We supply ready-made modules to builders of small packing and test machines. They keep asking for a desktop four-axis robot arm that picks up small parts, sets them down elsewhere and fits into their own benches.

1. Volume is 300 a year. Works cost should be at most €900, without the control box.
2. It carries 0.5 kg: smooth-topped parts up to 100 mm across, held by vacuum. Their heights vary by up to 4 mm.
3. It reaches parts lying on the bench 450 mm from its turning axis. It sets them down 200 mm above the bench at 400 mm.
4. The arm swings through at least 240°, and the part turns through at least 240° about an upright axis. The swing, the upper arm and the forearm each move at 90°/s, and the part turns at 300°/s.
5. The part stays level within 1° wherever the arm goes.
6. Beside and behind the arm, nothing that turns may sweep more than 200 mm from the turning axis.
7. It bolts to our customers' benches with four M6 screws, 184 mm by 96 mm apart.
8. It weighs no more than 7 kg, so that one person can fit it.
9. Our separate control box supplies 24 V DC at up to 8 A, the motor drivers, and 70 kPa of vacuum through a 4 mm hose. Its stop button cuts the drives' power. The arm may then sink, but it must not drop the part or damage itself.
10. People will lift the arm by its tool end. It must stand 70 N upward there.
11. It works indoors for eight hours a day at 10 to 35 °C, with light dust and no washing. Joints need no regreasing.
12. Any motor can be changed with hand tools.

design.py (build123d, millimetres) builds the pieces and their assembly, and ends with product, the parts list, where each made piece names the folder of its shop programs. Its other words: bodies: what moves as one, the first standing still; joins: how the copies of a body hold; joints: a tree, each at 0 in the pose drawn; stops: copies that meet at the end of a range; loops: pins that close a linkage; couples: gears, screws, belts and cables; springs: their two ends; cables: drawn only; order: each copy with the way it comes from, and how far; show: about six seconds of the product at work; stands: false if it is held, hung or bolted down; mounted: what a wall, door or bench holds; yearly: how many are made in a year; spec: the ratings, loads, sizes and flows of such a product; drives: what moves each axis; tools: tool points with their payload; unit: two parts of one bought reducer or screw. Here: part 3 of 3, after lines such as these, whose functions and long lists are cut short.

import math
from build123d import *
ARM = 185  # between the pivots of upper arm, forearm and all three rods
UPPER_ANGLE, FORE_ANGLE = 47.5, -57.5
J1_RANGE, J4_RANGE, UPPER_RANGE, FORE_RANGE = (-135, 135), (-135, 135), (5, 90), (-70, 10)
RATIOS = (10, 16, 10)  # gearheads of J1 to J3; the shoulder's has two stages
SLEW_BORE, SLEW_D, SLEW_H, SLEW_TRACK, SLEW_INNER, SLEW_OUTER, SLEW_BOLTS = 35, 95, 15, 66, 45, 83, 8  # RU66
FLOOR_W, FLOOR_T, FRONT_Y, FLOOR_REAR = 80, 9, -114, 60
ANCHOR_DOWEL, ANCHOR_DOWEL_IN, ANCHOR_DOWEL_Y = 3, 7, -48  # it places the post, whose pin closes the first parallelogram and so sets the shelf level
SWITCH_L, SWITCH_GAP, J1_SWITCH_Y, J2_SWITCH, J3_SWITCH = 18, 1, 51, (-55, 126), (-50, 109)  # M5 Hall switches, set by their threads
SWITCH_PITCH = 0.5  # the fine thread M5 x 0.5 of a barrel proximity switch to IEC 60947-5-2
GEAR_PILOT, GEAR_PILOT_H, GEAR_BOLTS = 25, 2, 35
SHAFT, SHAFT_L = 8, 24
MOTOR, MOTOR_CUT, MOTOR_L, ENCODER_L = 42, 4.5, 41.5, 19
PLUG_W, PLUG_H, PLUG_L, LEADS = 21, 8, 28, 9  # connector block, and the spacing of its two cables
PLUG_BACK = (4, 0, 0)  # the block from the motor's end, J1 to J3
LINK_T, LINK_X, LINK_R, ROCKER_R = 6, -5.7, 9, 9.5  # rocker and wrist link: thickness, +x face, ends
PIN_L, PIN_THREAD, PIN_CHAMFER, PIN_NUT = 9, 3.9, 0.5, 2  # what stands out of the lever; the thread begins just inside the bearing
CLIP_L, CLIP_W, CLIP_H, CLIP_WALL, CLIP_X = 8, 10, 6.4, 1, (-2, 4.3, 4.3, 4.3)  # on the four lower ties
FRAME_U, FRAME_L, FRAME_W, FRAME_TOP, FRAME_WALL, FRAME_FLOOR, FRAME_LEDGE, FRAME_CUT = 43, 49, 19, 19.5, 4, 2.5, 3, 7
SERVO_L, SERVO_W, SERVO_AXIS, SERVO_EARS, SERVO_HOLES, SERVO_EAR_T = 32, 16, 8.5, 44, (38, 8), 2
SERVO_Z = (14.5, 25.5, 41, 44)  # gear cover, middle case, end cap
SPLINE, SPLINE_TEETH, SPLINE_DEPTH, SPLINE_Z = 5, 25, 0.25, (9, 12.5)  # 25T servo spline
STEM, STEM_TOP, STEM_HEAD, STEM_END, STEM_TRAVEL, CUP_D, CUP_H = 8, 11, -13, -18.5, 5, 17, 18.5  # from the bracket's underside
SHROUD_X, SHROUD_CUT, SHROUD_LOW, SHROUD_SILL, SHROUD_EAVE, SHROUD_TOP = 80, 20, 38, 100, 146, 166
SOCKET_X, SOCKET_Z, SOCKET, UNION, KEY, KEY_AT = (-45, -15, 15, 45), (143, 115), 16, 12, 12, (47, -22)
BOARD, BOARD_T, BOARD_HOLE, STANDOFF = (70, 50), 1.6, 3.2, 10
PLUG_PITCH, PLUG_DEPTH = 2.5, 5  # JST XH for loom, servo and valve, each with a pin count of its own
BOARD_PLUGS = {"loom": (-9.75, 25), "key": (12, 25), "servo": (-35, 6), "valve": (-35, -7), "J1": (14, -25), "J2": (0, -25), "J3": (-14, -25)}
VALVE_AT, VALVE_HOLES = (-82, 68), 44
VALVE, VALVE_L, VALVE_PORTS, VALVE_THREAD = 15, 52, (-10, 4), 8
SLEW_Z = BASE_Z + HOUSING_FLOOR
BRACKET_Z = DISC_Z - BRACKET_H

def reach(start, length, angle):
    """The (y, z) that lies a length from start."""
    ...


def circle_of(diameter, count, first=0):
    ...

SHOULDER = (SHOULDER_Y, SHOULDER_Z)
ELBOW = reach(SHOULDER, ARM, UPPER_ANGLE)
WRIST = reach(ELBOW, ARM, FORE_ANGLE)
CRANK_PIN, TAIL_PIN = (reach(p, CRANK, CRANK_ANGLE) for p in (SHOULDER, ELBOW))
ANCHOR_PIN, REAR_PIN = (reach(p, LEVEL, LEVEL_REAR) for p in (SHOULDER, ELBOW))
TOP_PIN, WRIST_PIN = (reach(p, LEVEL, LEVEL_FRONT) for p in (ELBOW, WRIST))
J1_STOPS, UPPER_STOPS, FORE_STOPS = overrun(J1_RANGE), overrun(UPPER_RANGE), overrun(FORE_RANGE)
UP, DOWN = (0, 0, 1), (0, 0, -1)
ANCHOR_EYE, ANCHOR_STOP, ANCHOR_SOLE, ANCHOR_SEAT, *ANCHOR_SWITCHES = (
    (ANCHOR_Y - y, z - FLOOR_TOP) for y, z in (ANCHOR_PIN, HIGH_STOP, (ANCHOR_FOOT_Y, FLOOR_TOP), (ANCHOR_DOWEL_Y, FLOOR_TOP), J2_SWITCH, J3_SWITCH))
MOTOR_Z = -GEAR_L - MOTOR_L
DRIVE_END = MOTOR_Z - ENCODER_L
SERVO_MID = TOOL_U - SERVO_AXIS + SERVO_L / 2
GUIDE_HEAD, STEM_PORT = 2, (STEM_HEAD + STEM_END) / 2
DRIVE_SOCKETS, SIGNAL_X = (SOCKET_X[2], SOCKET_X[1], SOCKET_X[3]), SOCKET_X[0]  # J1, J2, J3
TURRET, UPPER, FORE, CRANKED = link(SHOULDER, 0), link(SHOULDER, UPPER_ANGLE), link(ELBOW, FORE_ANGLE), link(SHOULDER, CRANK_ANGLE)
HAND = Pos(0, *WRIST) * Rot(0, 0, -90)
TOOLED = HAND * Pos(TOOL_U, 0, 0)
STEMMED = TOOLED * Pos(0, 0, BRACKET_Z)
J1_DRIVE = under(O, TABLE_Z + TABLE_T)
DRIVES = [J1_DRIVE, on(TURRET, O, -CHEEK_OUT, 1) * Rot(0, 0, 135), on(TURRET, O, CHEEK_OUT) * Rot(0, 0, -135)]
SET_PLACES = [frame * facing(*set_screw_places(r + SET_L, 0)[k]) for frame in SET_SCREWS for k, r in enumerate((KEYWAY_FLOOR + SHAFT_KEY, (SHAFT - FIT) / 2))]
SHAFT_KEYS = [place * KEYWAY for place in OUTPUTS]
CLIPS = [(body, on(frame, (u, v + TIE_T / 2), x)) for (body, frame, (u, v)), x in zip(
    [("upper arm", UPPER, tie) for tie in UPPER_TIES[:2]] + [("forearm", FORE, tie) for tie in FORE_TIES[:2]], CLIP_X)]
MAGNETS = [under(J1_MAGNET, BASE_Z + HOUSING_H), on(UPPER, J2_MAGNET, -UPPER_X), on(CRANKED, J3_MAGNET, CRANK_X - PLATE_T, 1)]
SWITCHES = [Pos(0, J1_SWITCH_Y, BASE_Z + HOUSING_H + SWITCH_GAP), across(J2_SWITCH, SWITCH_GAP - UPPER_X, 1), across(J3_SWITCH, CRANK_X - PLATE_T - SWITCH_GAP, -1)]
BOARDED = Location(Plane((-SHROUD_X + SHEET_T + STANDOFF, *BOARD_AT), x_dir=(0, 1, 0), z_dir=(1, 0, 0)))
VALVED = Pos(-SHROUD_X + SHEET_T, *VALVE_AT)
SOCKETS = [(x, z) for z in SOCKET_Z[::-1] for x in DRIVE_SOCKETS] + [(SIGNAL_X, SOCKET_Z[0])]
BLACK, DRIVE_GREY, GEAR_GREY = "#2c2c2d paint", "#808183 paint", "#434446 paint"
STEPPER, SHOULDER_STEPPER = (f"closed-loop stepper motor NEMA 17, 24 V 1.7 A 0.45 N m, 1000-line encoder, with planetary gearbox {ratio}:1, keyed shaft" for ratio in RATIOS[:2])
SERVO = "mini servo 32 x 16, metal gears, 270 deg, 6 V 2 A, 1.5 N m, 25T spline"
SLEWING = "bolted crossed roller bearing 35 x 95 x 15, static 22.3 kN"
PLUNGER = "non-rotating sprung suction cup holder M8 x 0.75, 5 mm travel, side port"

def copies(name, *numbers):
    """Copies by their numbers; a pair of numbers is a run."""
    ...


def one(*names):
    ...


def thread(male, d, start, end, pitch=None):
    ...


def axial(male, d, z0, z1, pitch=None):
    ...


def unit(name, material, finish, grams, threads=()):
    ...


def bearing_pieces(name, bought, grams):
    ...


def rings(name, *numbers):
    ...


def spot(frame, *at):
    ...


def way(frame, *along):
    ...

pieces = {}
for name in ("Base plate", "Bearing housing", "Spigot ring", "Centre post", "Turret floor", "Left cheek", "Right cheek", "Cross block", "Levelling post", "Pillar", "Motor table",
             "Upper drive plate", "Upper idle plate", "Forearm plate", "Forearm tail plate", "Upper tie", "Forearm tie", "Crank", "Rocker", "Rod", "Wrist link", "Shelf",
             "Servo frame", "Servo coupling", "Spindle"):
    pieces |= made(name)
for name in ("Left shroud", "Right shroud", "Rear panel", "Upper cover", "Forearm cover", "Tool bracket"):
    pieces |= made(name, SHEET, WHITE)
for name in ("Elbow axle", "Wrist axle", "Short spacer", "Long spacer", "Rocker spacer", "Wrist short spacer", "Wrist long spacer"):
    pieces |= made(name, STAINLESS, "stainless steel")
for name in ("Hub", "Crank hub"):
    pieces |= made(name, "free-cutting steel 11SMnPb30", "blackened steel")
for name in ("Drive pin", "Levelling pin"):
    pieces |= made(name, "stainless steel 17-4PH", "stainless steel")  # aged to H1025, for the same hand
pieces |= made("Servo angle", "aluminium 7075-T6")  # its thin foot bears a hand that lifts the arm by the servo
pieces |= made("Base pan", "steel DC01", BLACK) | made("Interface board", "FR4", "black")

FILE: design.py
# Medium threadlocker goes on every screw and nut of the base, the drives, the arms and the wrist.
pieces |= {name: {"bought": size, "finish": "stainless steel"} for name, size in {
    "Hub screw": "ISO7380 M3x10", "Shaft screw": "ISO7380 M3x6", "Tie screw": "ISO7380 M3x10", "Cover screw": "ISO7380 M3x5",
    "Pin washer": "ISO7089 M4", "Pin nut": "ISO4035 M4", "Shelf screw": "ISO7380 M3x12", "Frame screw": "ISO7380 M2.5x8",
    "Spline screw": "ISO7380 M2.5x6", "Horn screw": "ISO7045 M2x6", "Clamp stud": "STUD M5x12", "Clamp washer": "ISO7089 M5", "Clamp nut": "ISO4032 M5",
    "Servo screw": "ISO7045 M2x5", "Bracket screw": "ISO7380 M4x8", "Shroud screw": "ISO7380 M3x8", "Panel screw": "ISO7380 M3x8", "Rear screw": "ISO7380 M3x6",
    "Board screw": "ISO7380 M3x6", "Side screw": "ISO7380 M3x6", "Valve screw": "ISO7380 M3x8", "Elbow screw": "ISO7380 M4x10", "Switch nut": "ISO4035 M5x0.5", "Clinch nut": "CLINCH M3"}.items()}
pieces |= {name: {"bought": size, "finish": "blackened steel"} for name, size in {
    "Base screw": "ISO4762 M5x8", "Slewing screw": "ISO4762 M4x20", "Post screw": "ISO4762 M4x12", "Floor screw": "ISO4762 M4x12", "Block screw": "ISO4762 M4x14",
    "Levelling post screw": "ISO4762 M3x12", "Table screw": "ISO4762 M4x16", "Gearhead screw": "ISO4762 M3x10", "Set screw": "ISO4026 M5x6", "Angle screw": "ISO10642 M3x8",
    "Cheek dowel": "ISO2338 4x16", "Bracket dowel": "ISO2338 2x4", "Shelf dowel": "ISO2338 3x12", "Stop pin": "ISO2338 6x12", "Post stop pin": "ISO2338 6x20", "Floor stop pin": "ISO2338 6x26",
    "Post dowel": "ISO2338 3x16"}.items()}
for name, places, low, high in (("Turret floor", [(0, J1_SWITCH_Y)], 0, FLOOR_T), ("Levelling post", ANCHOR_SWITCHES, -LINK_T, LINK_T)):
    pieces[name]["threads"] = [thread(False, 5, (*at, high), (*at, low), SWITCH_PITCH) for at in places]  # for the home switches
for name in ("Drive pin", "Levelling pin"):
    pieces[name]["threads"] = axial(True, 4, PIN_L, PIN_L - PIN_THREAD)
pieces |= bearing_pieces("Pivot bearing", "flanged ball bearing F688ZZ 8 x 16 x 5, static 570 N", (2.6, 1.6))
pieces |= bearing_pieces("Rocker bearing", "flanged ball bearing MF148ZZ 8 x 14 x 4, static 386 N", (1.4, 0.9))
pieces |= bearing_pieces("Shoulder bearing", "flanged ball bearing F6702ZZ 15 x 21 x 4, static 582 N", (2.2, 1.6))
pieces |= bearing_pieces("Rod bearing", "flanged ball bearing F624ZZ 4 x 13 x 5", (2, 1.3))
pieces |= bearing_pieces("Tool bearing", "flanged ball bearing MF117ZZ 7 x 11 x 3", (0.5, 0.3))
pieces |= {
    "Slewing bearing outer ring": unit(SLEWING, "bearing steel", "ground steel", 360),
    "Slewing bearing inner ring": unit(SLEWING, "bearing steel", "ground steel", 260, [thread(False, 4, (*p, SLEW_H), (*p, 0)) for p in circle_of(SLEW_INNER, SLEW_BOLTS)]),
    **{name: unit(drive, "steel", GEAR_GREY, grams, [thread(False, 3, (*p, 0), (*p, -8)) for p in circle_of(GEAR_BOLTS, 4, 45)])
       for name, drive, grams in (("Gearhead", STEPPER, 210), ("Shoulder gearhead", SHOULDER_STEPPER, 230))},
    **{name: unit(drive, "steel", "ground steel", grams, axial(False, 3, SHAFT_L, SHAFT_L - 8))
       for name, drive, grams in (("Gearhead output", STEPPER, 80), ("Shoulder gearhead output", SHOULDER_STEPPER, 100))},
    "Stepper rotor": unit(STEPPER, "steel", "ground steel", 75),
    "Turret stepper stator": unit(STEPPER, "laminated steel", BLACK, 240),
    "Turret stepper encoder": unit(STEPPER, "aluminium", BLACK, 55),
    "Arm stepper stator": unit(STEPPER, "laminated steel", DRIVE_GREY, 240),
    "Arm stepper encoder": unit(STEPPER, "aluminium", DRIVE_GREY, 55),
    "Shoulder stepper rotor": unit(SHOULDER_STEPPER, "steel", "ground steel", 75),
    "Shoulder stepper stator": unit(SHOULDER_STEPPER, "laminated steel", DRIVE_GREY, 240),
    "Shoulder stepper encoder": unit(SHOULDER_STEPPER, "aluminium", DRIVE_GREY, 55),
    "Shaft key": unit("parallel key DIN6885 A 3 x 3 x 16, steel C45", "steel C45", "bright steel", 1.08),
    "Shaft washer": unit("large washer 3.2 x 12 x 1", "stainless steel", "stainless steel", 0.8),
    "Axle screw": unit("flanged button head screw ISO 7380-2 M5 x 8", "stainless steel", "stainless steel", 2.6, axial(True, 5, 0, -8)),
    "Servo gear cover": unit(SERVO, "pa6, glass-filled", "black plastic", 14),
    "Servo case": unit(SERVO, "aluminium", "#e8202c paint", 18),
    "Servo end cap": unit(SERVO, "pa6, glass-filled", "black plastic", 2),
    "Servo output": unit(SERVO, "steel", "ground steel", 1.5, axial(False, 2.5, SPLINE_Z[0], SPLINE_Z[0] + 5)),
    "Servo horn": unit("round servo horn 16 mm, 25T spline, aluminium", "aluminium", "aluminium", 1.3),
    "Cross pin": unit("slotted spring pin ISO 8752 2 x 10, heavy duty, 2.82 kN", "spring steel", "blackened steel", 0.15),
    "Stem guide": unit(PLUNGER, "brass", "nickel", 4, axial(True, STEM, 0, STEM_TOP, 0.75)),
    "Stem": unit(PLUNGER, "brass", "nickel", 9),
    "Stem spring": unit(PLUNGER, "stainless steel", "stainless steel", 0.4),
    "Stem nut": unit("panel nut M8 x 0.75", "brass", "nickel", 0.8, axial(False, STEM, 0, 2.5, 0.75)),
    "Suction cup": unit("bellows suction cup 17 mm, 3.5 folds, silicone, 16 N", "silicone", "#e9e6e4 rubber", 1.5),
    **{f"{name} socket": unit(f"GX aviation connector, 16 mm panel socket, {pins} pins, 125 V, 5 A", "zinc alloy", "nickel", 12, axial(True, SOCKET, 0, 11.5, 1)) for name, pins in (("Motor", 4), ("Encoder", 6), ("Signal", 9))},
    "Socket nut": unit("panel nut M16 x 1", "brass", "nickel", 1.4, axial(False, SOCKET, 0, 2, 1)),
    "Hose union": unit("bulkhead push-in union for 4 mm hose, M12 x 1", "brass", "nickel", 14, axial(True, UNION, 0, 12, 1)),
    "Union nut": unit("panel nut M12 x 1", "brass", "nickel", 1, axial(False, UNION, 0, 2, 1)),
    "Teach key": unit("metal push button 12 mm, 24 V 2 A", "brass", "nickel", 7, axial(True, KEY, 0, -14, 0.75)),
    "Key nut": unit("panel nut M12 x 0.75", "brass", "nickel", 1, axial(False, KEY, 0, 2, 0.75)),
    "Home switch": unit("Hall proximity switch M5 x 0.5, 18 long, NPN, 24 V 10 mA, switches at 10 mT", "stainless steel", "stainless steel", 3, axial(True, 5, 0, SWITCH_L, SWITCH_PITCH)),
    "Home magnet": unit("neodymium magnet 2 x 3, N42", "neodymium", "nickel", 0.07),
    "Buffer": unit("rubber buffer sleeve 6 x 10 x 6, 90 Shore A", "rubber NBR", "black rubber", 0.4),
    "Crank bumper": unit("push-in rubber stem bumper 8 x 2 for a 4 mm hole, 90 Shore A", "rubber NBR", "black rubber", 0.2),
    "Loom clamp": unit("nylon P-clip 16 mm, 12 wide, M5, black", "pa6", "black plastic", 1.64),
    "Cable clip": unit("self-adhesive nylon cable clip 8 x 10", "pa6", "black plastic", 0.2),
    "Pivot shim": unit("shim ring 8 x 10 x 1", "stainless steel", "stainless steel", 0.2),
    "Standoff": unit("hexagon standoff M3 x 10, female", "brass", "brass", 1.6, axial(False, 3, 0, STANDOFF)),
    "Vacuum valve": unit("3/2 solenoid valve for vacuum, 15 mm, 24 V 2.5 W", "pbt", "black plastic", 38, [thread(False, 3, (0, 0, s * VALVE_HOLES / 2), (VALVE_THREAD, 0, s * VALVE_HOLES / 2)) for s in (-1, 1)]),
}

OUTER, INNER = "Pivot bearing outer ring", "Pivot bearing inner ring"
ROD_PINS = copies("Drive pin", 1, 2) + copies("Levelling pin", (1, 4))
CLAMP_SETS = [[f"{name}-{k}" for name in ("Clamp stud", "Loom clamp", "Clamp washer", "Clamp nut")] for k in (1, 2)]
DRIVE_UNITS = [  # gearhead, output, rotor, stator and encoder of J1 to J3
    one("Gearhead", "Gearhead output", "Stepper rotor", "Turret stepper stator", "Turret stepper encoder"),
    one("Shoulder gearhead", "Shoulder gearhead output", "Shoulder stepper rotor", "Shoulder stepper stator", "Shoulder stepper encoder"),
    ["Gearhead-2", "Gearhead output-2", "Stepper rotor-2", *one("Arm stepper stator", "Arm stepper encoder")],
]
GEARHEADS, SHAFTS, ROTORS, STATORS, ENCODERS = (list(parts) for parts in zip(*DRIVE_UNITS))


def pin_set(*numbers):
    """What is clamped to a lever at these rod pins."""
    return [ROD_PINS[k - 1] for k in numbers] + [c for name in ("Pin washer", "Rod bearing inner ring", "Pin nut") for c in copies(name, *numbers)]


bodies = {
    "base": one("Base pan", "Base plate", "Bearing housing", "Home magnet", "Slewing bearing outer ring", "Centre post", "Shaft key") + SHAFTS[:1] + CLAMP_SETS[1]
    + copies("Base screw", (1, 4)) + copies("Slewing screw", (1, 8)) + copies("Post screw", (1, 4)) + copies("Set screw", 1, 2) + copies("Stop pin", 1, 2) + copies("Buffer", 1, 2),
    "turret": one("Slewing bearing inner ring", "Spigot ring", "Turret floor", "Left cheek", "Right cheek", "Cross block", "Levelling post", "Post dowel", "Motor table",
                  "Left shroud", "Right shroud", "Rear panel", "Signal socket", "Hose union", "Union nut", "Teach key", "Key nut", "Post stop pin", "Floor stop pin", "Interface board", "Vacuum valve")
    + GEARHEADS + STATORS + ENCODERS + CLAMP_SETS[0] + copies("Slewing screw", (9, 16)) + pin_set(3) + copies("Stop pin", 3, 4) + copies("Buffer", (3, 5))
    + [c for name, count in (("Floor screw", 8), ("Levelling post screw", 2), ("Cheek dowel", 4), ("Block screw", 4), ("Pillar", 4), ("Table screw", 4), ("Crank bumper", 2),
                             ("Gearhead screw", 12), ("Shroud screw", 4), ("Panel screw", 2), ("Rear screw", 4), ("Clinch nut", 4), ("Motor socket", 3),
                             ("Encoder socket", 3), ("Socket nut", 7), ("Home switch", 3), ("Switch nut", 3), ("Standoff", 4), ("Board screw", 4), ("Side screw", 4), ("Valve screw", 2))
       for c in copies(name, (1, count))],
    "upper arm": one("Upper drive plate", "Upper idle plate", "Upper cover", "Hub", "Shaft washer", "Shaft screw", "Elbow axle", "Rocker spacer", "Long spacer", "Elbow screw", "Axle screw", "Shoulder bearing outer ring")
    + [SHAFTS[1], "Shaft key-2", "Home magnet-2"] + copies("Upper tie", (1, 4)) + copies("Tie screw", (1, 16)) + copies("Cover screw", (1, 4)) + copies("Hub screw", (1, 4)) + copies("Set screw", 3, 4)
    + copies(INNER, 1, 2) + copies("Rocker bearing inner ring", 1, 2) + one("Short spacer") + copies("Pivot shim", 3, 4) + copies("Cable clip", 1, 2),
    "crank": one("Crank", "Crank hub", "Shoulder bearing inner ring") + [SHAFTS[2], "Shaft key-3", "Home magnet-3"] + copies("Hub screw", (5, 8)) + copies("Set screw", 5, 6) + pin_set(1),
    "forearm": one("Forearm plate", "Forearm tail plate", "Forearm cover") + copies("Forearm tie", (1, 4))
    + copies("Tie screw", (17, 32)) + copies("Cover screw", (5, 8)) + copies(OUTER, (1, 4)) + copies("Cable clip", 3, 4) + pin_set(2),
    "rocker": one("Rocker") + copies("Rocker bearing outer ring", 1, 2) + pin_set(4, 5),
    **{name: [f"Rod-{k}"] + copies("Rod bearing outer ring", 2 * k - 1, 2 * k) for k, name in enumerate(("drive rod", "upper levelling rod", "fore levelling rod"), 1)},
    "wrist": one("Wrist link", "Shelf", "Servo angle", "Servo frame", "Servo gear cover", "Servo case", "Servo end cap", "Tool bearing outer ring") + pin_set(6)
    + one("Wrist axle", "Wrist short spacer", "Wrist long spacer") + copies(INNER, 3, 4) + copies("Pivot shim", 1, 2) + copies("Axle screw", 2, 3)
    + copies("Shelf screw", 1, 2) + copies("Shelf dowel", 1, 2) + copies("Angle screw", 1, 2) + copies("Frame screw", (1, 4)) + copies("Servo screw", (1, 4)),
    "tool": one("Servo output", "Servo horn", "Spline screw", "Servo coupling", "Tool bearing inner ring", "Spindle", "Cross pin", "Bracket dowel", "Tool bracket", "Bracket screw",
                "Stem guide", "Stem spring", "Stem nut") + copies("Horn screw", (1, 4)),
    "cup": one("Stem", "Suction cup"),
    **{f"J{k} rotor": [rotor] for k, rotor in enumerate(ROTORS, 1)},
}

RAISE = [-1, 0, 0]  # a positive turn lifts a link


def hinge(name, parent, child, pivot, **more):
    return {"name": name, "type": "hinge", "on": parent, "moves": child, "at": [0, *pivot], "axis": RAISE, **more}


def put(names, side=None, travel=40):
    names = [names] if isinstance(names, str) else names
    return {"put": names, **({"from": list(side), "travel": travel} if side else {})}


def group(name, *steps):
    return {"group": name, "steps": list(steps)}


LEFT, RIGHT, FRONT, BACK = (1, 0, 0), (-1, 0, 0), (0, -1, 0), (0, 1, 0)


def geared(k):
    return group(f"J{k} drive", put(DRIVE_UNITS[k - 1]), put(f"Shaft key-{k}", way(SHAFT_KEYS[k - 1], *UP), 10))


def buffered(pin, k, side):
    return [put(pin, side), put(f"Buffer-{k}", side)]


def clamped(k, side):
    return [put(name, side) for name in CLAMP_SETS[k - 1][1:]]


def set_screws(*numbers):
    return [put(f"Set screw-{k}", way(SET_PLACES[k - 1], 0, 0, 1), 15) for k in numbers]


def magnet_in(k):
    return put(f"Home magnet-{k}", way(MAGNETS[k - 1], *DOWN), 10)


order = [
    group("rod 1", put("Rod-1"), put(rings("Rod", 1), LEFT), put(rings("Rod", 2), RIGHT)),
    group("rod 2", put("Rod-2"), put(rings("Rod", 3), LEFT), put(rings("Rod", 4), LEFT)),
    group("rod 3", put("Rod-3"), put(rings("Rod", 5), LEFT), put(rings("Rod", 6), LEFT)),
    group("horn", put("Servo coupling-1"), put("Servo horn-1", UP), put(copies("Horn screw", (1, 4)), UP)),
    group("servo", put(one("Servo gear cover", "Servo case", "Servo end cap", "Servo output")), put("@horn", DOWN), put("Spline screw-1", DOWN)),
    group("servo head", put("Servo frame-1"), put(rings("Tool", 1), UP), put("Servo angle-1", BACK), put(copies("Frame screw", (1, 4)), BACK), put("@servo", UP),
          put("Spindle-1", DOWN), put("Cross pin-1", RIGHT), put(copies("Servo screw", (1, 4)), UP), put("Bracket dowel-1", DOWN), put("Tool bracket-1", DOWN), put("Bracket screw-1", DOWN)),
    group("wrist", put("Wrist link-1"), put(["Levelling pin-4"] + copies("Shelf dowel", 1, 2), RIGHT), put("Shelf-1", LEFT), put(copies("Shelf screw", 1, 2), RIGHT),
          put("@servo head", FRONT, 60), put(copies("Angle screw", 1, 2), UP)),
    group("rocker", put("Rocker-1"), put(rings("Rocker", 1), RIGHT), put(copies("Levelling pin", 2, 3), RIGHT)),
    group("post", put("Levelling post-1"), put("Levelling pin-1", RIGHT), *buffered("Post stop pin-1", 5, RIGHT), put(copies("Home switch", 2, 3), LEFT), put(copies("Switch nut", 2, 3), LEFT)),
    group("block", put("Cross block-1"), put("Crank bumper-1", FRONT), put("Crank bumper-2", BACK)),
    group("crank", put("Crank-1"), magnet_in(3), put("Drive pin-1", RIGHT), put("Crank hub-1", LEFT), put(copies("Hub screw", (5, 8)), RIGHT)),
    group("tail side", put("Forearm tail plate-1"), put(rings("Pivot", 2), RIGHT), put(rings("Pivot", 4), RIGHT), put("Drive pin-2", LEFT), put("Pin washer-2", RIGHT), put("@rod 1", RIGHT), put("Pin nut-2", RIGHT)),
    group("crank side", put("@crank"), put("Pin washer-1", LEFT), put("@tail side", LEFT), put("Pin nut-1", LEFT)),
    group("forearm side", put("Forearm plate-1"), put(rings("Pivot", 1), LEFT), put(rings("Pivot", 3), LEFT), put(copies("Forearm tie", (1, 4)), LEFT), put(copies("Tie screw", (17, 24)), RIGHT),
          put(copies("Cable clip", 3, 4), way(FORE, 0, 1, 0), 10), put("Wrist axle-1", LEFT, 60), put("Pivot shim-1", RIGHT), put("Axle screw-2", RIGHT)),
    group("drive side", put("Upper drive plate-1"), magnet_in(2), put("Hub-1", LEFT), put(copies("Hub screw", (1, 4)), RIGHT), put(copies("Upper tie", (1, 4)), LEFT), put(copies("Tie screw", (1, 8)), RIGHT),
          put(copies("Cable clip", 1, 2), way(UPPER, 0, 1, 0), 10), put("Elbow axle-1", LEFT), put("Elbow screw-1", RIGHT)),
    group("idle side", put("Upper idle plate-1"), put(rings("Shoulder", 1), RIGHT)),
    *[geared(k) for k in (1, 2, 3)],
    group("right drive", put("Right cheek-1"), *buffered("Stop pin-3", 3, LEFT), put("@J2 drive", RIGHT), put(copies("Gearhead screw", (5, 8)), LEFT)),
    group("left drive", put("Left cheek-1"), *buffered("Stop pin-4", 4, RIGHT), put("@J3 drive", LEFT), put(copies("Gearhead screw", (9, 12)), RIGHT)),
    # The floor is the fixture: the arm is stacked on the J2 shaft and the two axles, one rigid piece at a time
    group("turret", put("Turret floor-1"), put(copies("Cheek dowel", 1, 2) + one("Post dowel"), DOWN), put("@right drive", UP), put(copies("Floor screw", 1, 2), DOWN),
          put("@drive side", LEFT), put("Shaft washer-1", LEFT), put("Shaft screw-1", LEFT), *set_screws(3, 4),
          {"put": ["@post"], "path": [[0, 0, ANCHOR_DOWEL_IN + 1], [60, 0, 0]]}, put("Levelling post screw-2", DOWN),
          put("Pivot shim-3", LEFT, 60), put("@forearm side", LEFT, 60), put(one("Short spacer", "Wrist short spacer"), LEFT, 60),
          put("@rocker", LEFT, 60), put("Rocker spacer-1", LEFT), put(rings("Rocker", 2), LEFT), put("@wrist", LEFT, 60), put(one("Long spacer", "Wrist long spacer"), LEFT),
          put(copies("Pin washer", (3, 6)), LEFT), put("@rod 2", LEFT), put("@rod 3", LEFT), put(copies("Pin nut", (3, 6)), LEFT),
          # The crank comes on its rod with the tail plate; a second hand holds its hub until the idle plate's bearing has taken it
          put("@crank side", LEFT, 60), put(copies("Tie screw", (25, 32)), LEFT), put("Pivot shim-2", LEFT), put("Axle screw-3", LEFT), put("Pivot shim-4", LEFT),
          put("@idle side", LEFT), put("@left drive", LEFT), put(copies("Cheek dowel", 3, 4), DOWN), put(copies("Floor screw", 3, 4), DOWN),
          # The idle plate is screwed fast only now that the two shafts have brought its bearing into line
          put("Axle screw-1", LEFT), put(copies("Tie screw", (9, 16)), LEFT), *set_screws(5, 6),
          # The block is screwed to the post first and then to the cheeks, so that it holds the post where the dowel has put it
          {"put": ["@block"], "path": [[0, 0, -30], [0, -70, 0]]}, put("Levelling post screw-1", FRONT, 70), put(copies("Block screw", 1, 2), RIGHT, 20), put(copies("Block screw", 3, 4), LEFT, 20),
          put(copies("Pillar", (1, 4)), UP), put(copies("Floor screw", (5, 8)) + one("Floor stop pin"), DOWN)),
    group("turret drive", put("Motor table-1"), put("@J1 drive", UP), put(copies("Gearhead screw", (1, 4)), DOWN)),
    group("rear panel", put("Rear panel-1"), put(copies("Clinch nut", (1, 4)) + one("Clamp stud"), FRONT), *clamped(1, BACK),
          put(copies("Motor socket", (1, 3)) + copies("Encoder socket", (1, 3)) + one("Signal socket", "Hose union"), FRONT),
          put(copies("Socket nut", (1, 7)) + one("Union nut"), BACK)),
    group("right shroud", put("Right shroud-1"), put(copies("Standoff", (1, 4)) + one("Vacuum valve"), LEFT), put(copies("Side screw", (1, 4)) + copies("Valve screw", 1, 2), RIGHT),
          put("Interface board-1", LEFT), put(copies("Board screw", (1, 4)), LEFT)),
    group("left shroud", put("Left shroud-1"), put("Teach key-1", UP), put("Key nut-1", DOWN)),
    put("Base pan-1"), put("Clamp stud-2", DOWN), *clamped(2, UP), put("Base plate-1", UP), put(copies("Base screw", (1, 4)), DOWN),
    *buffered("Stop pin-1", 1, UP), *buffered("Stop pin-2", 2, UP), put("Bearing housing-1", UP), magnet_in(1), put(rings("Slewing", 1), UP),
    put(copies("Slewing screw", (1, 8)), UP), put("Centre post-1", UP), put(copies("Post screw", (1, 4)), DOWN), put("Spigot ring-1", UP, 80),
    put("@turret", UP, 80), put(copies("Slewing screw", (9, 16)), UP), put("@turret drive", UP), put(copies("Table screw", (1, 4)), UP), *set_screws(1, 2),
    put("Home switch-1", UP), put("Switch nut-1", UP), put("@rear panel", BACK), put(copies("Panel screw", 1, 2), BACK),
    put("@right shroud", RIGHT, 80), put("@left shroud", LEFT, 80), put(copies("Shroud screw", (1, 4)), FRONT), put(copies("Rear screw", (1, 4)), BACK),
    put("Upper cover-1", way(UPPER, 0, 1, 0), 20), put("Forearm cover-1", way(FORE, 0, 1, 0), 20), put(copies("Cover screw", 1, 2, 5, 6), RIGHT, 10), put(copies("Cover screw", 3, 4, 7, 8), LEFT, 10),
    put(one("Stem guide", "Stem", "Stem spring"), DOWN), {"put": ["Stem nut-1"], "path": [[0, 0, 13], [0, 20, 0]]}, put("Suction cup-1", DOWN, 15),
]


def cable(d, finish, *points, body="turret"):
    """Points are (place, direction), or (body, place, direction) off the turret."""
    return {"d": d, "finish": finish, "through": [list(p) if len(p) == 3 else [body, *p] for p in points]}


def drive_lead(k, side):
    return spot(DRIVES[k - 1], (MOTOR + PLUG_H) / 2, side * LEADS / 2, DRIVE_END + PLUG_BACK[k - 1] + PLUG_L), way(DRIVES[k - 1], *UP)


def socket_end(x, z):
    return (x, FLOOR_REAR - 12, z), BACK


def board_end(name, aside=0):
    """In the plug, which sits inside its socket's mouth."""
    x, y = BOARD_PLUGS[name]
    inward = Vector(1, 0, 0) if abs(x) == BOARD[0] / 2 else Vector(0, -y, 0).normalized()
    return spot(BOARDED, *(Vector(x, y + aside, BOARD_T + 3) + inward * PLUG_DEPTH)), way(BOARDED, *inward)


def switch_lead(k):
    return spot(SWITCHES[k - 1], 0, 0, SWITCH_L), way(SWITCHES[k - 1], *UP)


def valve_port(k):
    return spot(VALVED, VALVE / 2, VALVE, VALVE_PORTS[k])


def back(point):
    return point[0], [-c for c in point[1]]


def in_link(body, frame, u, v, x):
    return body, spot(frame, u, v, -x), way(frame, 1, 0, 0)


def arm_run(aside):
    """Between the J3 switch and the cross block and over it, across the shoulder axis, through the clips, and in a slack bow round the rocker's boss."""
    clipped = [in_link(body, clip, 0, CLIP_H / 2, aside) for body, clip in CLIPS]
    low, high = CLIP_X[0] + aside, CLIP_X[1] + aside
    return [((low + 0.5, -57.3, 100), UP), ((low + 0.5, -57.3, 109), UP), ((low + 0.5, -62, 118.5), (0, -0.8, 0.6)), in_link("upper arm", UPPER, 35, 7, low), *clipped[:2], ("rocker", (high, *reach(ELBOW, 17, 90)), FRONT), *clipped[2:]]


def in_hand(at, along):
    return "wrist", spot(HAND, *at), way(HAND, *along)


# The control box holds the 24 V 8 A supply, the controller, three closed-loop drivers, the pump and the stop button, whose relay cuts the drivers' and the servo's 24 V.
# Its loom plugs into the rear panel. One clamp under the plugs and one on the pan hold its ends; 0.6 m of slack between them takes up J1, which the stops keep from winding further.
# There are no brakes and no fan: the arm is parked low before power is cut, and else falls onto its buffers or, over the bench, often onto the cup or part first.
#   24 V, 3 x 1.7 A a phase: drivers -> Motor sockets 1 to 3 (5 A a pin) -> 4 x 0.5 mm2 -> steppers J1 to J3
#   5 V, 3 x 50 mA: drivers -> Encoder sockets 1 to 3 -> 6 x 0.14 mm2, screened -> encoders J1 to J3
#   Signal socket (standing 24 V, switched 24 V, 0 V, servo pulse, valve, three home inputs, teach key) -> 9 x 0.25 mm2 -> Interface board
#   Standing 24 V, 0.2 A: three home switches, 10 mA each; teach key; vacuum valve, 0.1 A, switched by the board's transistor, so that a stop doesn't drop the load
#   Switched 24 V, 0.6 A -> the board's step-down converter, 6 V 3 A -> J4 servo, 2 A at stall, 3 x 0.25 mm2, through both arms
#   Vacuum: Hose union -> valve -> 4 mm hose through both arms -> stem -> cup; its loop under the wrist pays out as J4 turns
LEAD_BLACK = "black rubber"
cables = [
    cable(5, LEAD_BLACK, drive_lead(1, 1), ((25, -4.5, 144), DOWN), ((25, 18, 120), BACK), socket_end(*SOCKETS[0])),
    cable(5, LEAD_BLACK, drive_lead(1, -1), ((25, 4.5, 165), DOWN), ((24, 23, 143), (-0.2, 1, -0.2)), socket_end(*SOCKETS[3])),
    cable(5, LEAD_BLACK, drive_lead(2, -1), ((-66, -70.5, 107), LEFT), ((-44, -48, 107), BACK), ((-42, 4, 123), BACK), socket_end(*SOCKETS[1])),
    cable(5, LEAD_BLACK, drive_lead(2, 1), ((-70, -64, 113.5), (1, 0.1, 0.1)), ((-51, -45, 116), (0.1, 1, 0.1)), ((-44, 0, 134), (0.3, 1, 0.3)), socket_end(*SOCKETS[4])),
    cable(5, LEAD_BLACK, drive_lead(3, 1), ((66, -70.5, 107), RIGHT), ((44, -48, 107), BACK), socket_end(*SOCKETS[2])),
    cable(5, LEAD_BLACK, drive_lead(3, -1), ((70, -64, 113.5), (-1, 0.1, 0.1)), ((51, -45, 116), (-0.1, 1, 0.1)), socket_end(*SOCKETS[5])),
    cable(4.5, LEAD_BLACK, back(socket_end(*SOCKETS[6])), ((-54, 17, 155), (-0.5, -0.8, -0.1)), board_end("loom")),
    cable(2, LEAD_BLACK, switch_lead(1), ((-12, 49, 72), RIGHT), ((-50, 32, 74), RIGHT), board_end("J1")),
    cable(2, LEAD_BLACK, switch_lead(2), ((3.5, -55, 120), DOWN), ((3.5, -54, 80), DOWN), ((-12, -36, 66), RIGHT), ((-38, -34, 66), RIGHT), ((-58, -2, 72), BACK), board_end("J2")),
    cable(2, LEAD_BLACK, switch_lead(3), ((-19, *J3_SWITCH), RIGHT), ((-26, -50, 102), DOWN), ((-26, -48, 74), DOWN), ((-42, -39, 61), RIGHT), ((-61, -16, 74), BACK), board_end("J3")),
    cable(2, LEAD_BLACK, ((*KEY_AT, SHROUD_TOP - 18), DOWN), ((45, -10, 138), BACK), ((38, 18, 150), BACK), ((20, 34, 157), RIGHT), ((-46, 33, 157), RIGHT), board_end("key")),
    *[cable(1.4, finish, (spot(VALVED, VALVE / 2, VALVE / 2, 18 + s * 2), BACK), board_end("valve", s * PLUG_PITCH / 2)) for s, finish in ((-1, "red plastic"), (1, "black plastic"))],
    cable(2, LEAD_BLACK, back(board_end("servo")), ((-63, -38, 106), DOWN), ((-45, -34, 84), LEFT), ((-14, -33, 84), (1, -0.3, 0)), *arm_run(2.2), in_link("forearm", FORE, 160, 11, 7),
          in_hand((16, 5, 13), (1, -0.2, 0)), in_hand((50, -12, 33), (1, 0, 0.3)), in_hand((85.5, -15, SERVO_Z[2] - 3), (1, 0, 0)), in_hand((93, -7.5, SERVO_Z[2] - 3), (0, 1, 0)),
          in_hand((SERVO_MID + SERVO_L / 2 + 2, 0, SERVO_Z[2] - 3), (-1, 0, 0))),
    cable(4, "clear", ((SIGNAL_X, FLOOR_REAR - 14, SOCKET_Z[1]), FRONT), ((-48, 8, 88), (0, -1, -1)), ((-56, -28, 56), (-0.5, -1, 0)), (valve_port(0), FRONT)),
    cable(4, "clear", (valve_port(1), BACK), ((-50, -37, 74), (1, 0.3, 0)), ((-18, -35, 76), (0.9, -0.3, 0.1)), *arm_run(-1.5),
          in_link("forearm", FORE, 142, 5.7, 3), in_link("forearm", FORE, ARM, -11, 3),
          in_hand((-5, -8, -32), (-0.2, -0.7, -0.4)), in_hand((9, -33, -50), (0.8, 0, -0.4)), in_hand((26, -16, -57), (0.1, 0.9, 0)),
          in_hand((44, 0, BRACKET_Z + STEM_PORT), (1, 0, 0)), ("cup", spot(STEMMED, -10, 0, STEM_PORT), FRONT)),
]

product = {
    "name": "Desktop four-axis palletizing arm",
    "yearly": 300,
    "pieces": pieces,
    "bodies": bodies,

    "joins": [[f"Rod bearing outer ring-{k}", f"Rod-{(k + 1) // 2}", "press"] for k in range(1, 7)]
    + [[f"{OUTER}-{k}", c, "press"] for k, c in enumerate(2 * one("Forearm plate", "Forearm tail plate"), 1)] + [[c, "Rocker-1", "press"] for c in copies("Rocker bearing outer ring", 1, 2)]
    + [["Shoulder bearing outer ring-1", "Upper idle plate-1", "press"], ["Shoulder bearing inner ring-1", "Crank hub-1", "glue"], ["Tool bearing outer ring-1", "Servo frame-1", "press"],
       ["Bracket dowel-1", "Spindle-1", "press"], ["Cross pin-1", "Spindle-1", "press"], ["Cross pin-1", "Servo coupling-1", "press"], ["Suction cup-1", "Stem-1", "snap"]]
    + [[pin, c, "press"] for pin, c in zip(ROD_PINS, one("Crank", "Forearm tail plate", "Levelling post", "Rocker", "Rocker", "Wrist link"))]
    + [[f"Shaft key-{k}", c, "press"] for k, c in enumerate(SHAFTS, 1)] + [[c, "Wrist link-1", "press"] for c in copies("Shelf dowel", 1, 2)]
    + [[pin, c, "press"] for k, (pin, seat_in) in enumerate(zip(copies("Stop pin", (1, 4)) + one("Post stop pin"), one("Base plate", "Base plate", "Right cheek", "Left cheek", "Levelling post")), 1)
       for c in (seat_in, f"Buffer-{k}")]
    + [[c, "Cross block-1", "press"] for c in copies("Crank bumper", 1, 2)] + [[c, "Turret floor-1", "press"] for c in copies("Cheek dowel", (1, 4)) + one("Post dowel", "Floor stop pin")]
    + [[c, "Rear panel-1", "press"] for c in copies("Clinch nut", (1, 4)) + one("Clamp stud")] + [["Clamp stud-2", "Base pan-1", "press"]]
    + [[f"Home magnet-{k}", c, "glue"] for k, c in enumerate(one("Bearing housing", "Upper drive plate", "Crank"), 1)]
    + [[f"Cable clip-{k}", c, "glue"] for k, c in enumerate(copies("Upper tie", 1, 2) + copies("Forearm tie", 1, 2), 1)],
    "joints": [
        {"name": "J1", "type": "hinge", "on": "base", "moves": "turret", "at": [0, 0, SLEW_Z + SLEW_H / 2], "axis": UP, "range": J1_RANGE},
        hinge("J2", "turret", "upper arm", SHOULDER, range=[a - UPPER_ANGLE for a in UPPER_RANGE], after={"J3": 35}),
        hinge("J3", "turret", "crank", SHOULDER, range=[a - FORE_ANGLE for a in FORE_RANGE]),
        hinge("elbow", "upper arm", "forearm", ELBOW),
        hinge("crank pin", "crank", "drive rod", CRANK_PIN),
        hinge("rocker", "upper arm", "rocker", ELBOW),
        hinge("anchor pin", "turret", "upper levelling rod", ANCHOR_PIN),
        hinge("rocker pin", "rocker", "fore levelling rod", TOP_PIN),
        hinge("wrist", "forearm", "wrist", WRIST),
        {"name": "J4", "type": "hinge", "on": "wrist", "moves": "tool", "at": spot(TOOLED, 0, 0, 0), "axis": UP, "range": J4_RANGE},
        {"name": "stem", "type": "slide", "on": "tool", "moves": "cup", "at": spot(STEMMED, 0, 0, 0), "axis": UP, "range": [0, STEM_TRAVEL]},
        {"name": "J1 rotor", "type": "hinge", "on": "turret", "moves": "J1 rotor", "at": spot(J1_DRIVE, 0, 0, MOTOR_Z), "axis": UP},
        *[{**hinge(f"J{k} rotor", "turret", f"J{k} rotor", SHOULDER), "at": spot(DRIVES[k - 1], 0, 0, MOTOR_Z)} for k in (2, 3)],
    ],
    "loops": [{"between": pair, "at": [0, *pin], "axis": RAISE} for pair, pin in (
        (["drive rod", "forearm"], TAIL_PIN), (["upper levelling rod", "rocker"], REAR_PIN), (["fore levelling rod", "wrist"], WRIST_PIN))],
    "stops": [{"joint": "stem", "at": at, "between": ["Stem-1", "Stem guide-1"]} for at in (0, STEM_TRAVEL)]
    + [{"joint": "J1", "at": a, "between": ["Floor stop pin-1", f"Buffer-{k}"]} for k, a in enumerate(J1_STOPS, 1)]
    + [{"joint": "J2", "at": a - UPPER_ANGLE, "between": ["Upper drive plate-1", f"Buffer-{k}"]} for k, a in zip((3, 5), UPPER_STOPS)]
    + [{"joint": "J3", "at": a - FORE_ANGLE, "between": ["Crank-1", f"Crank bumper-{k}"]} for k, a in enumerate(FORE_STOPS, 1)],
    "springs": [{"copy": "Stem spring-1", "from": ["tool", spot(STEMMED, 0, 0, -GUIDE_HEAD)], "to": ["cup", spot(STEMMED, 0, 0, STEM_HEAD)]}],
    "couples": [{"follows": f"J{k + 1} rotor", "drive": f"J{k + 1}", "ratio": sign * RATIOS[k], "between": [ROTORS[k], SHAFTS[k]], "unit": True} for k, sign in enumerate((-1, 1, 1))],
    # 0.45 N m holds 4.3 N m through 10:1 at 96%, and 6.6 N m through 16:1 at 92%; half of that is left in motion
    "drives": [{"joint": f"J{k + 1}", "by": [STATORS[k], ROTORS[k]], "rated": rated, "peak": peak, "speed": 90, "brake": False} for k, (rated, peak) in enumerate(((2.2, 4.3), (3.3, 6.6), (2.2, 4.3)))]
    + [{"joint": "J4", "by": ["Servo gear cover-1", "Servo output-1"], "rated": 0.5, "peak": 1.5, "speed": 300, "brake": False}],
    "tools": [{"on": "Suction cup-1", "at": spot(STEMMED, 0, 0, STEM_END - CUP_H), "payload_kg": 0.5}],
    "cables": cables,
    "order": order,
    "show": [
        {"move": {"J1": 0, "J2": -15, "J3": 5}, "seconds": 0.9},
        {"move": {"stem": 4}, "seconds": 0.3},
        {"move": {"J2": 20, "J3": 45, "stem": 0}, "seconds": 1.1},
        {"move": {"J1": 100, "J4": -100}, "seconds": 1.3},
        {"move": {"J2": -35, "J3": 30}, "seconds": 1},
        {"move": {"J1": -45, "J2": 15, "J3": 55, "J4": 45}, "seconds": 1.7},
        {"move": {"J1": 0, "J2": 0, "J3": 0, "J4": 0}, "seconds": 1},
    ],
    "stands": False,
    "mounted": ["Base pan-1"],
    "spec": {
        "grams": 6200,
        "volts": 24,
        "loads": [{"on": "Servo frame-1", "newtons": 70, "way": UP, "at": spot(HAND, FRAME_U + FRAME_L, 0, 8)}],  # a hand that lifts the arm until the drives give way
        "flows": [{"of": "air", "bar": -0.7, "in": spot(STEMMED, 0, 0, STEM_END - CUP_H + 1), "out": [SIGNAL_X, FLOOR_REAR + 13, SOCKET_Z[1]], "bore": 1.5}],
    },
}
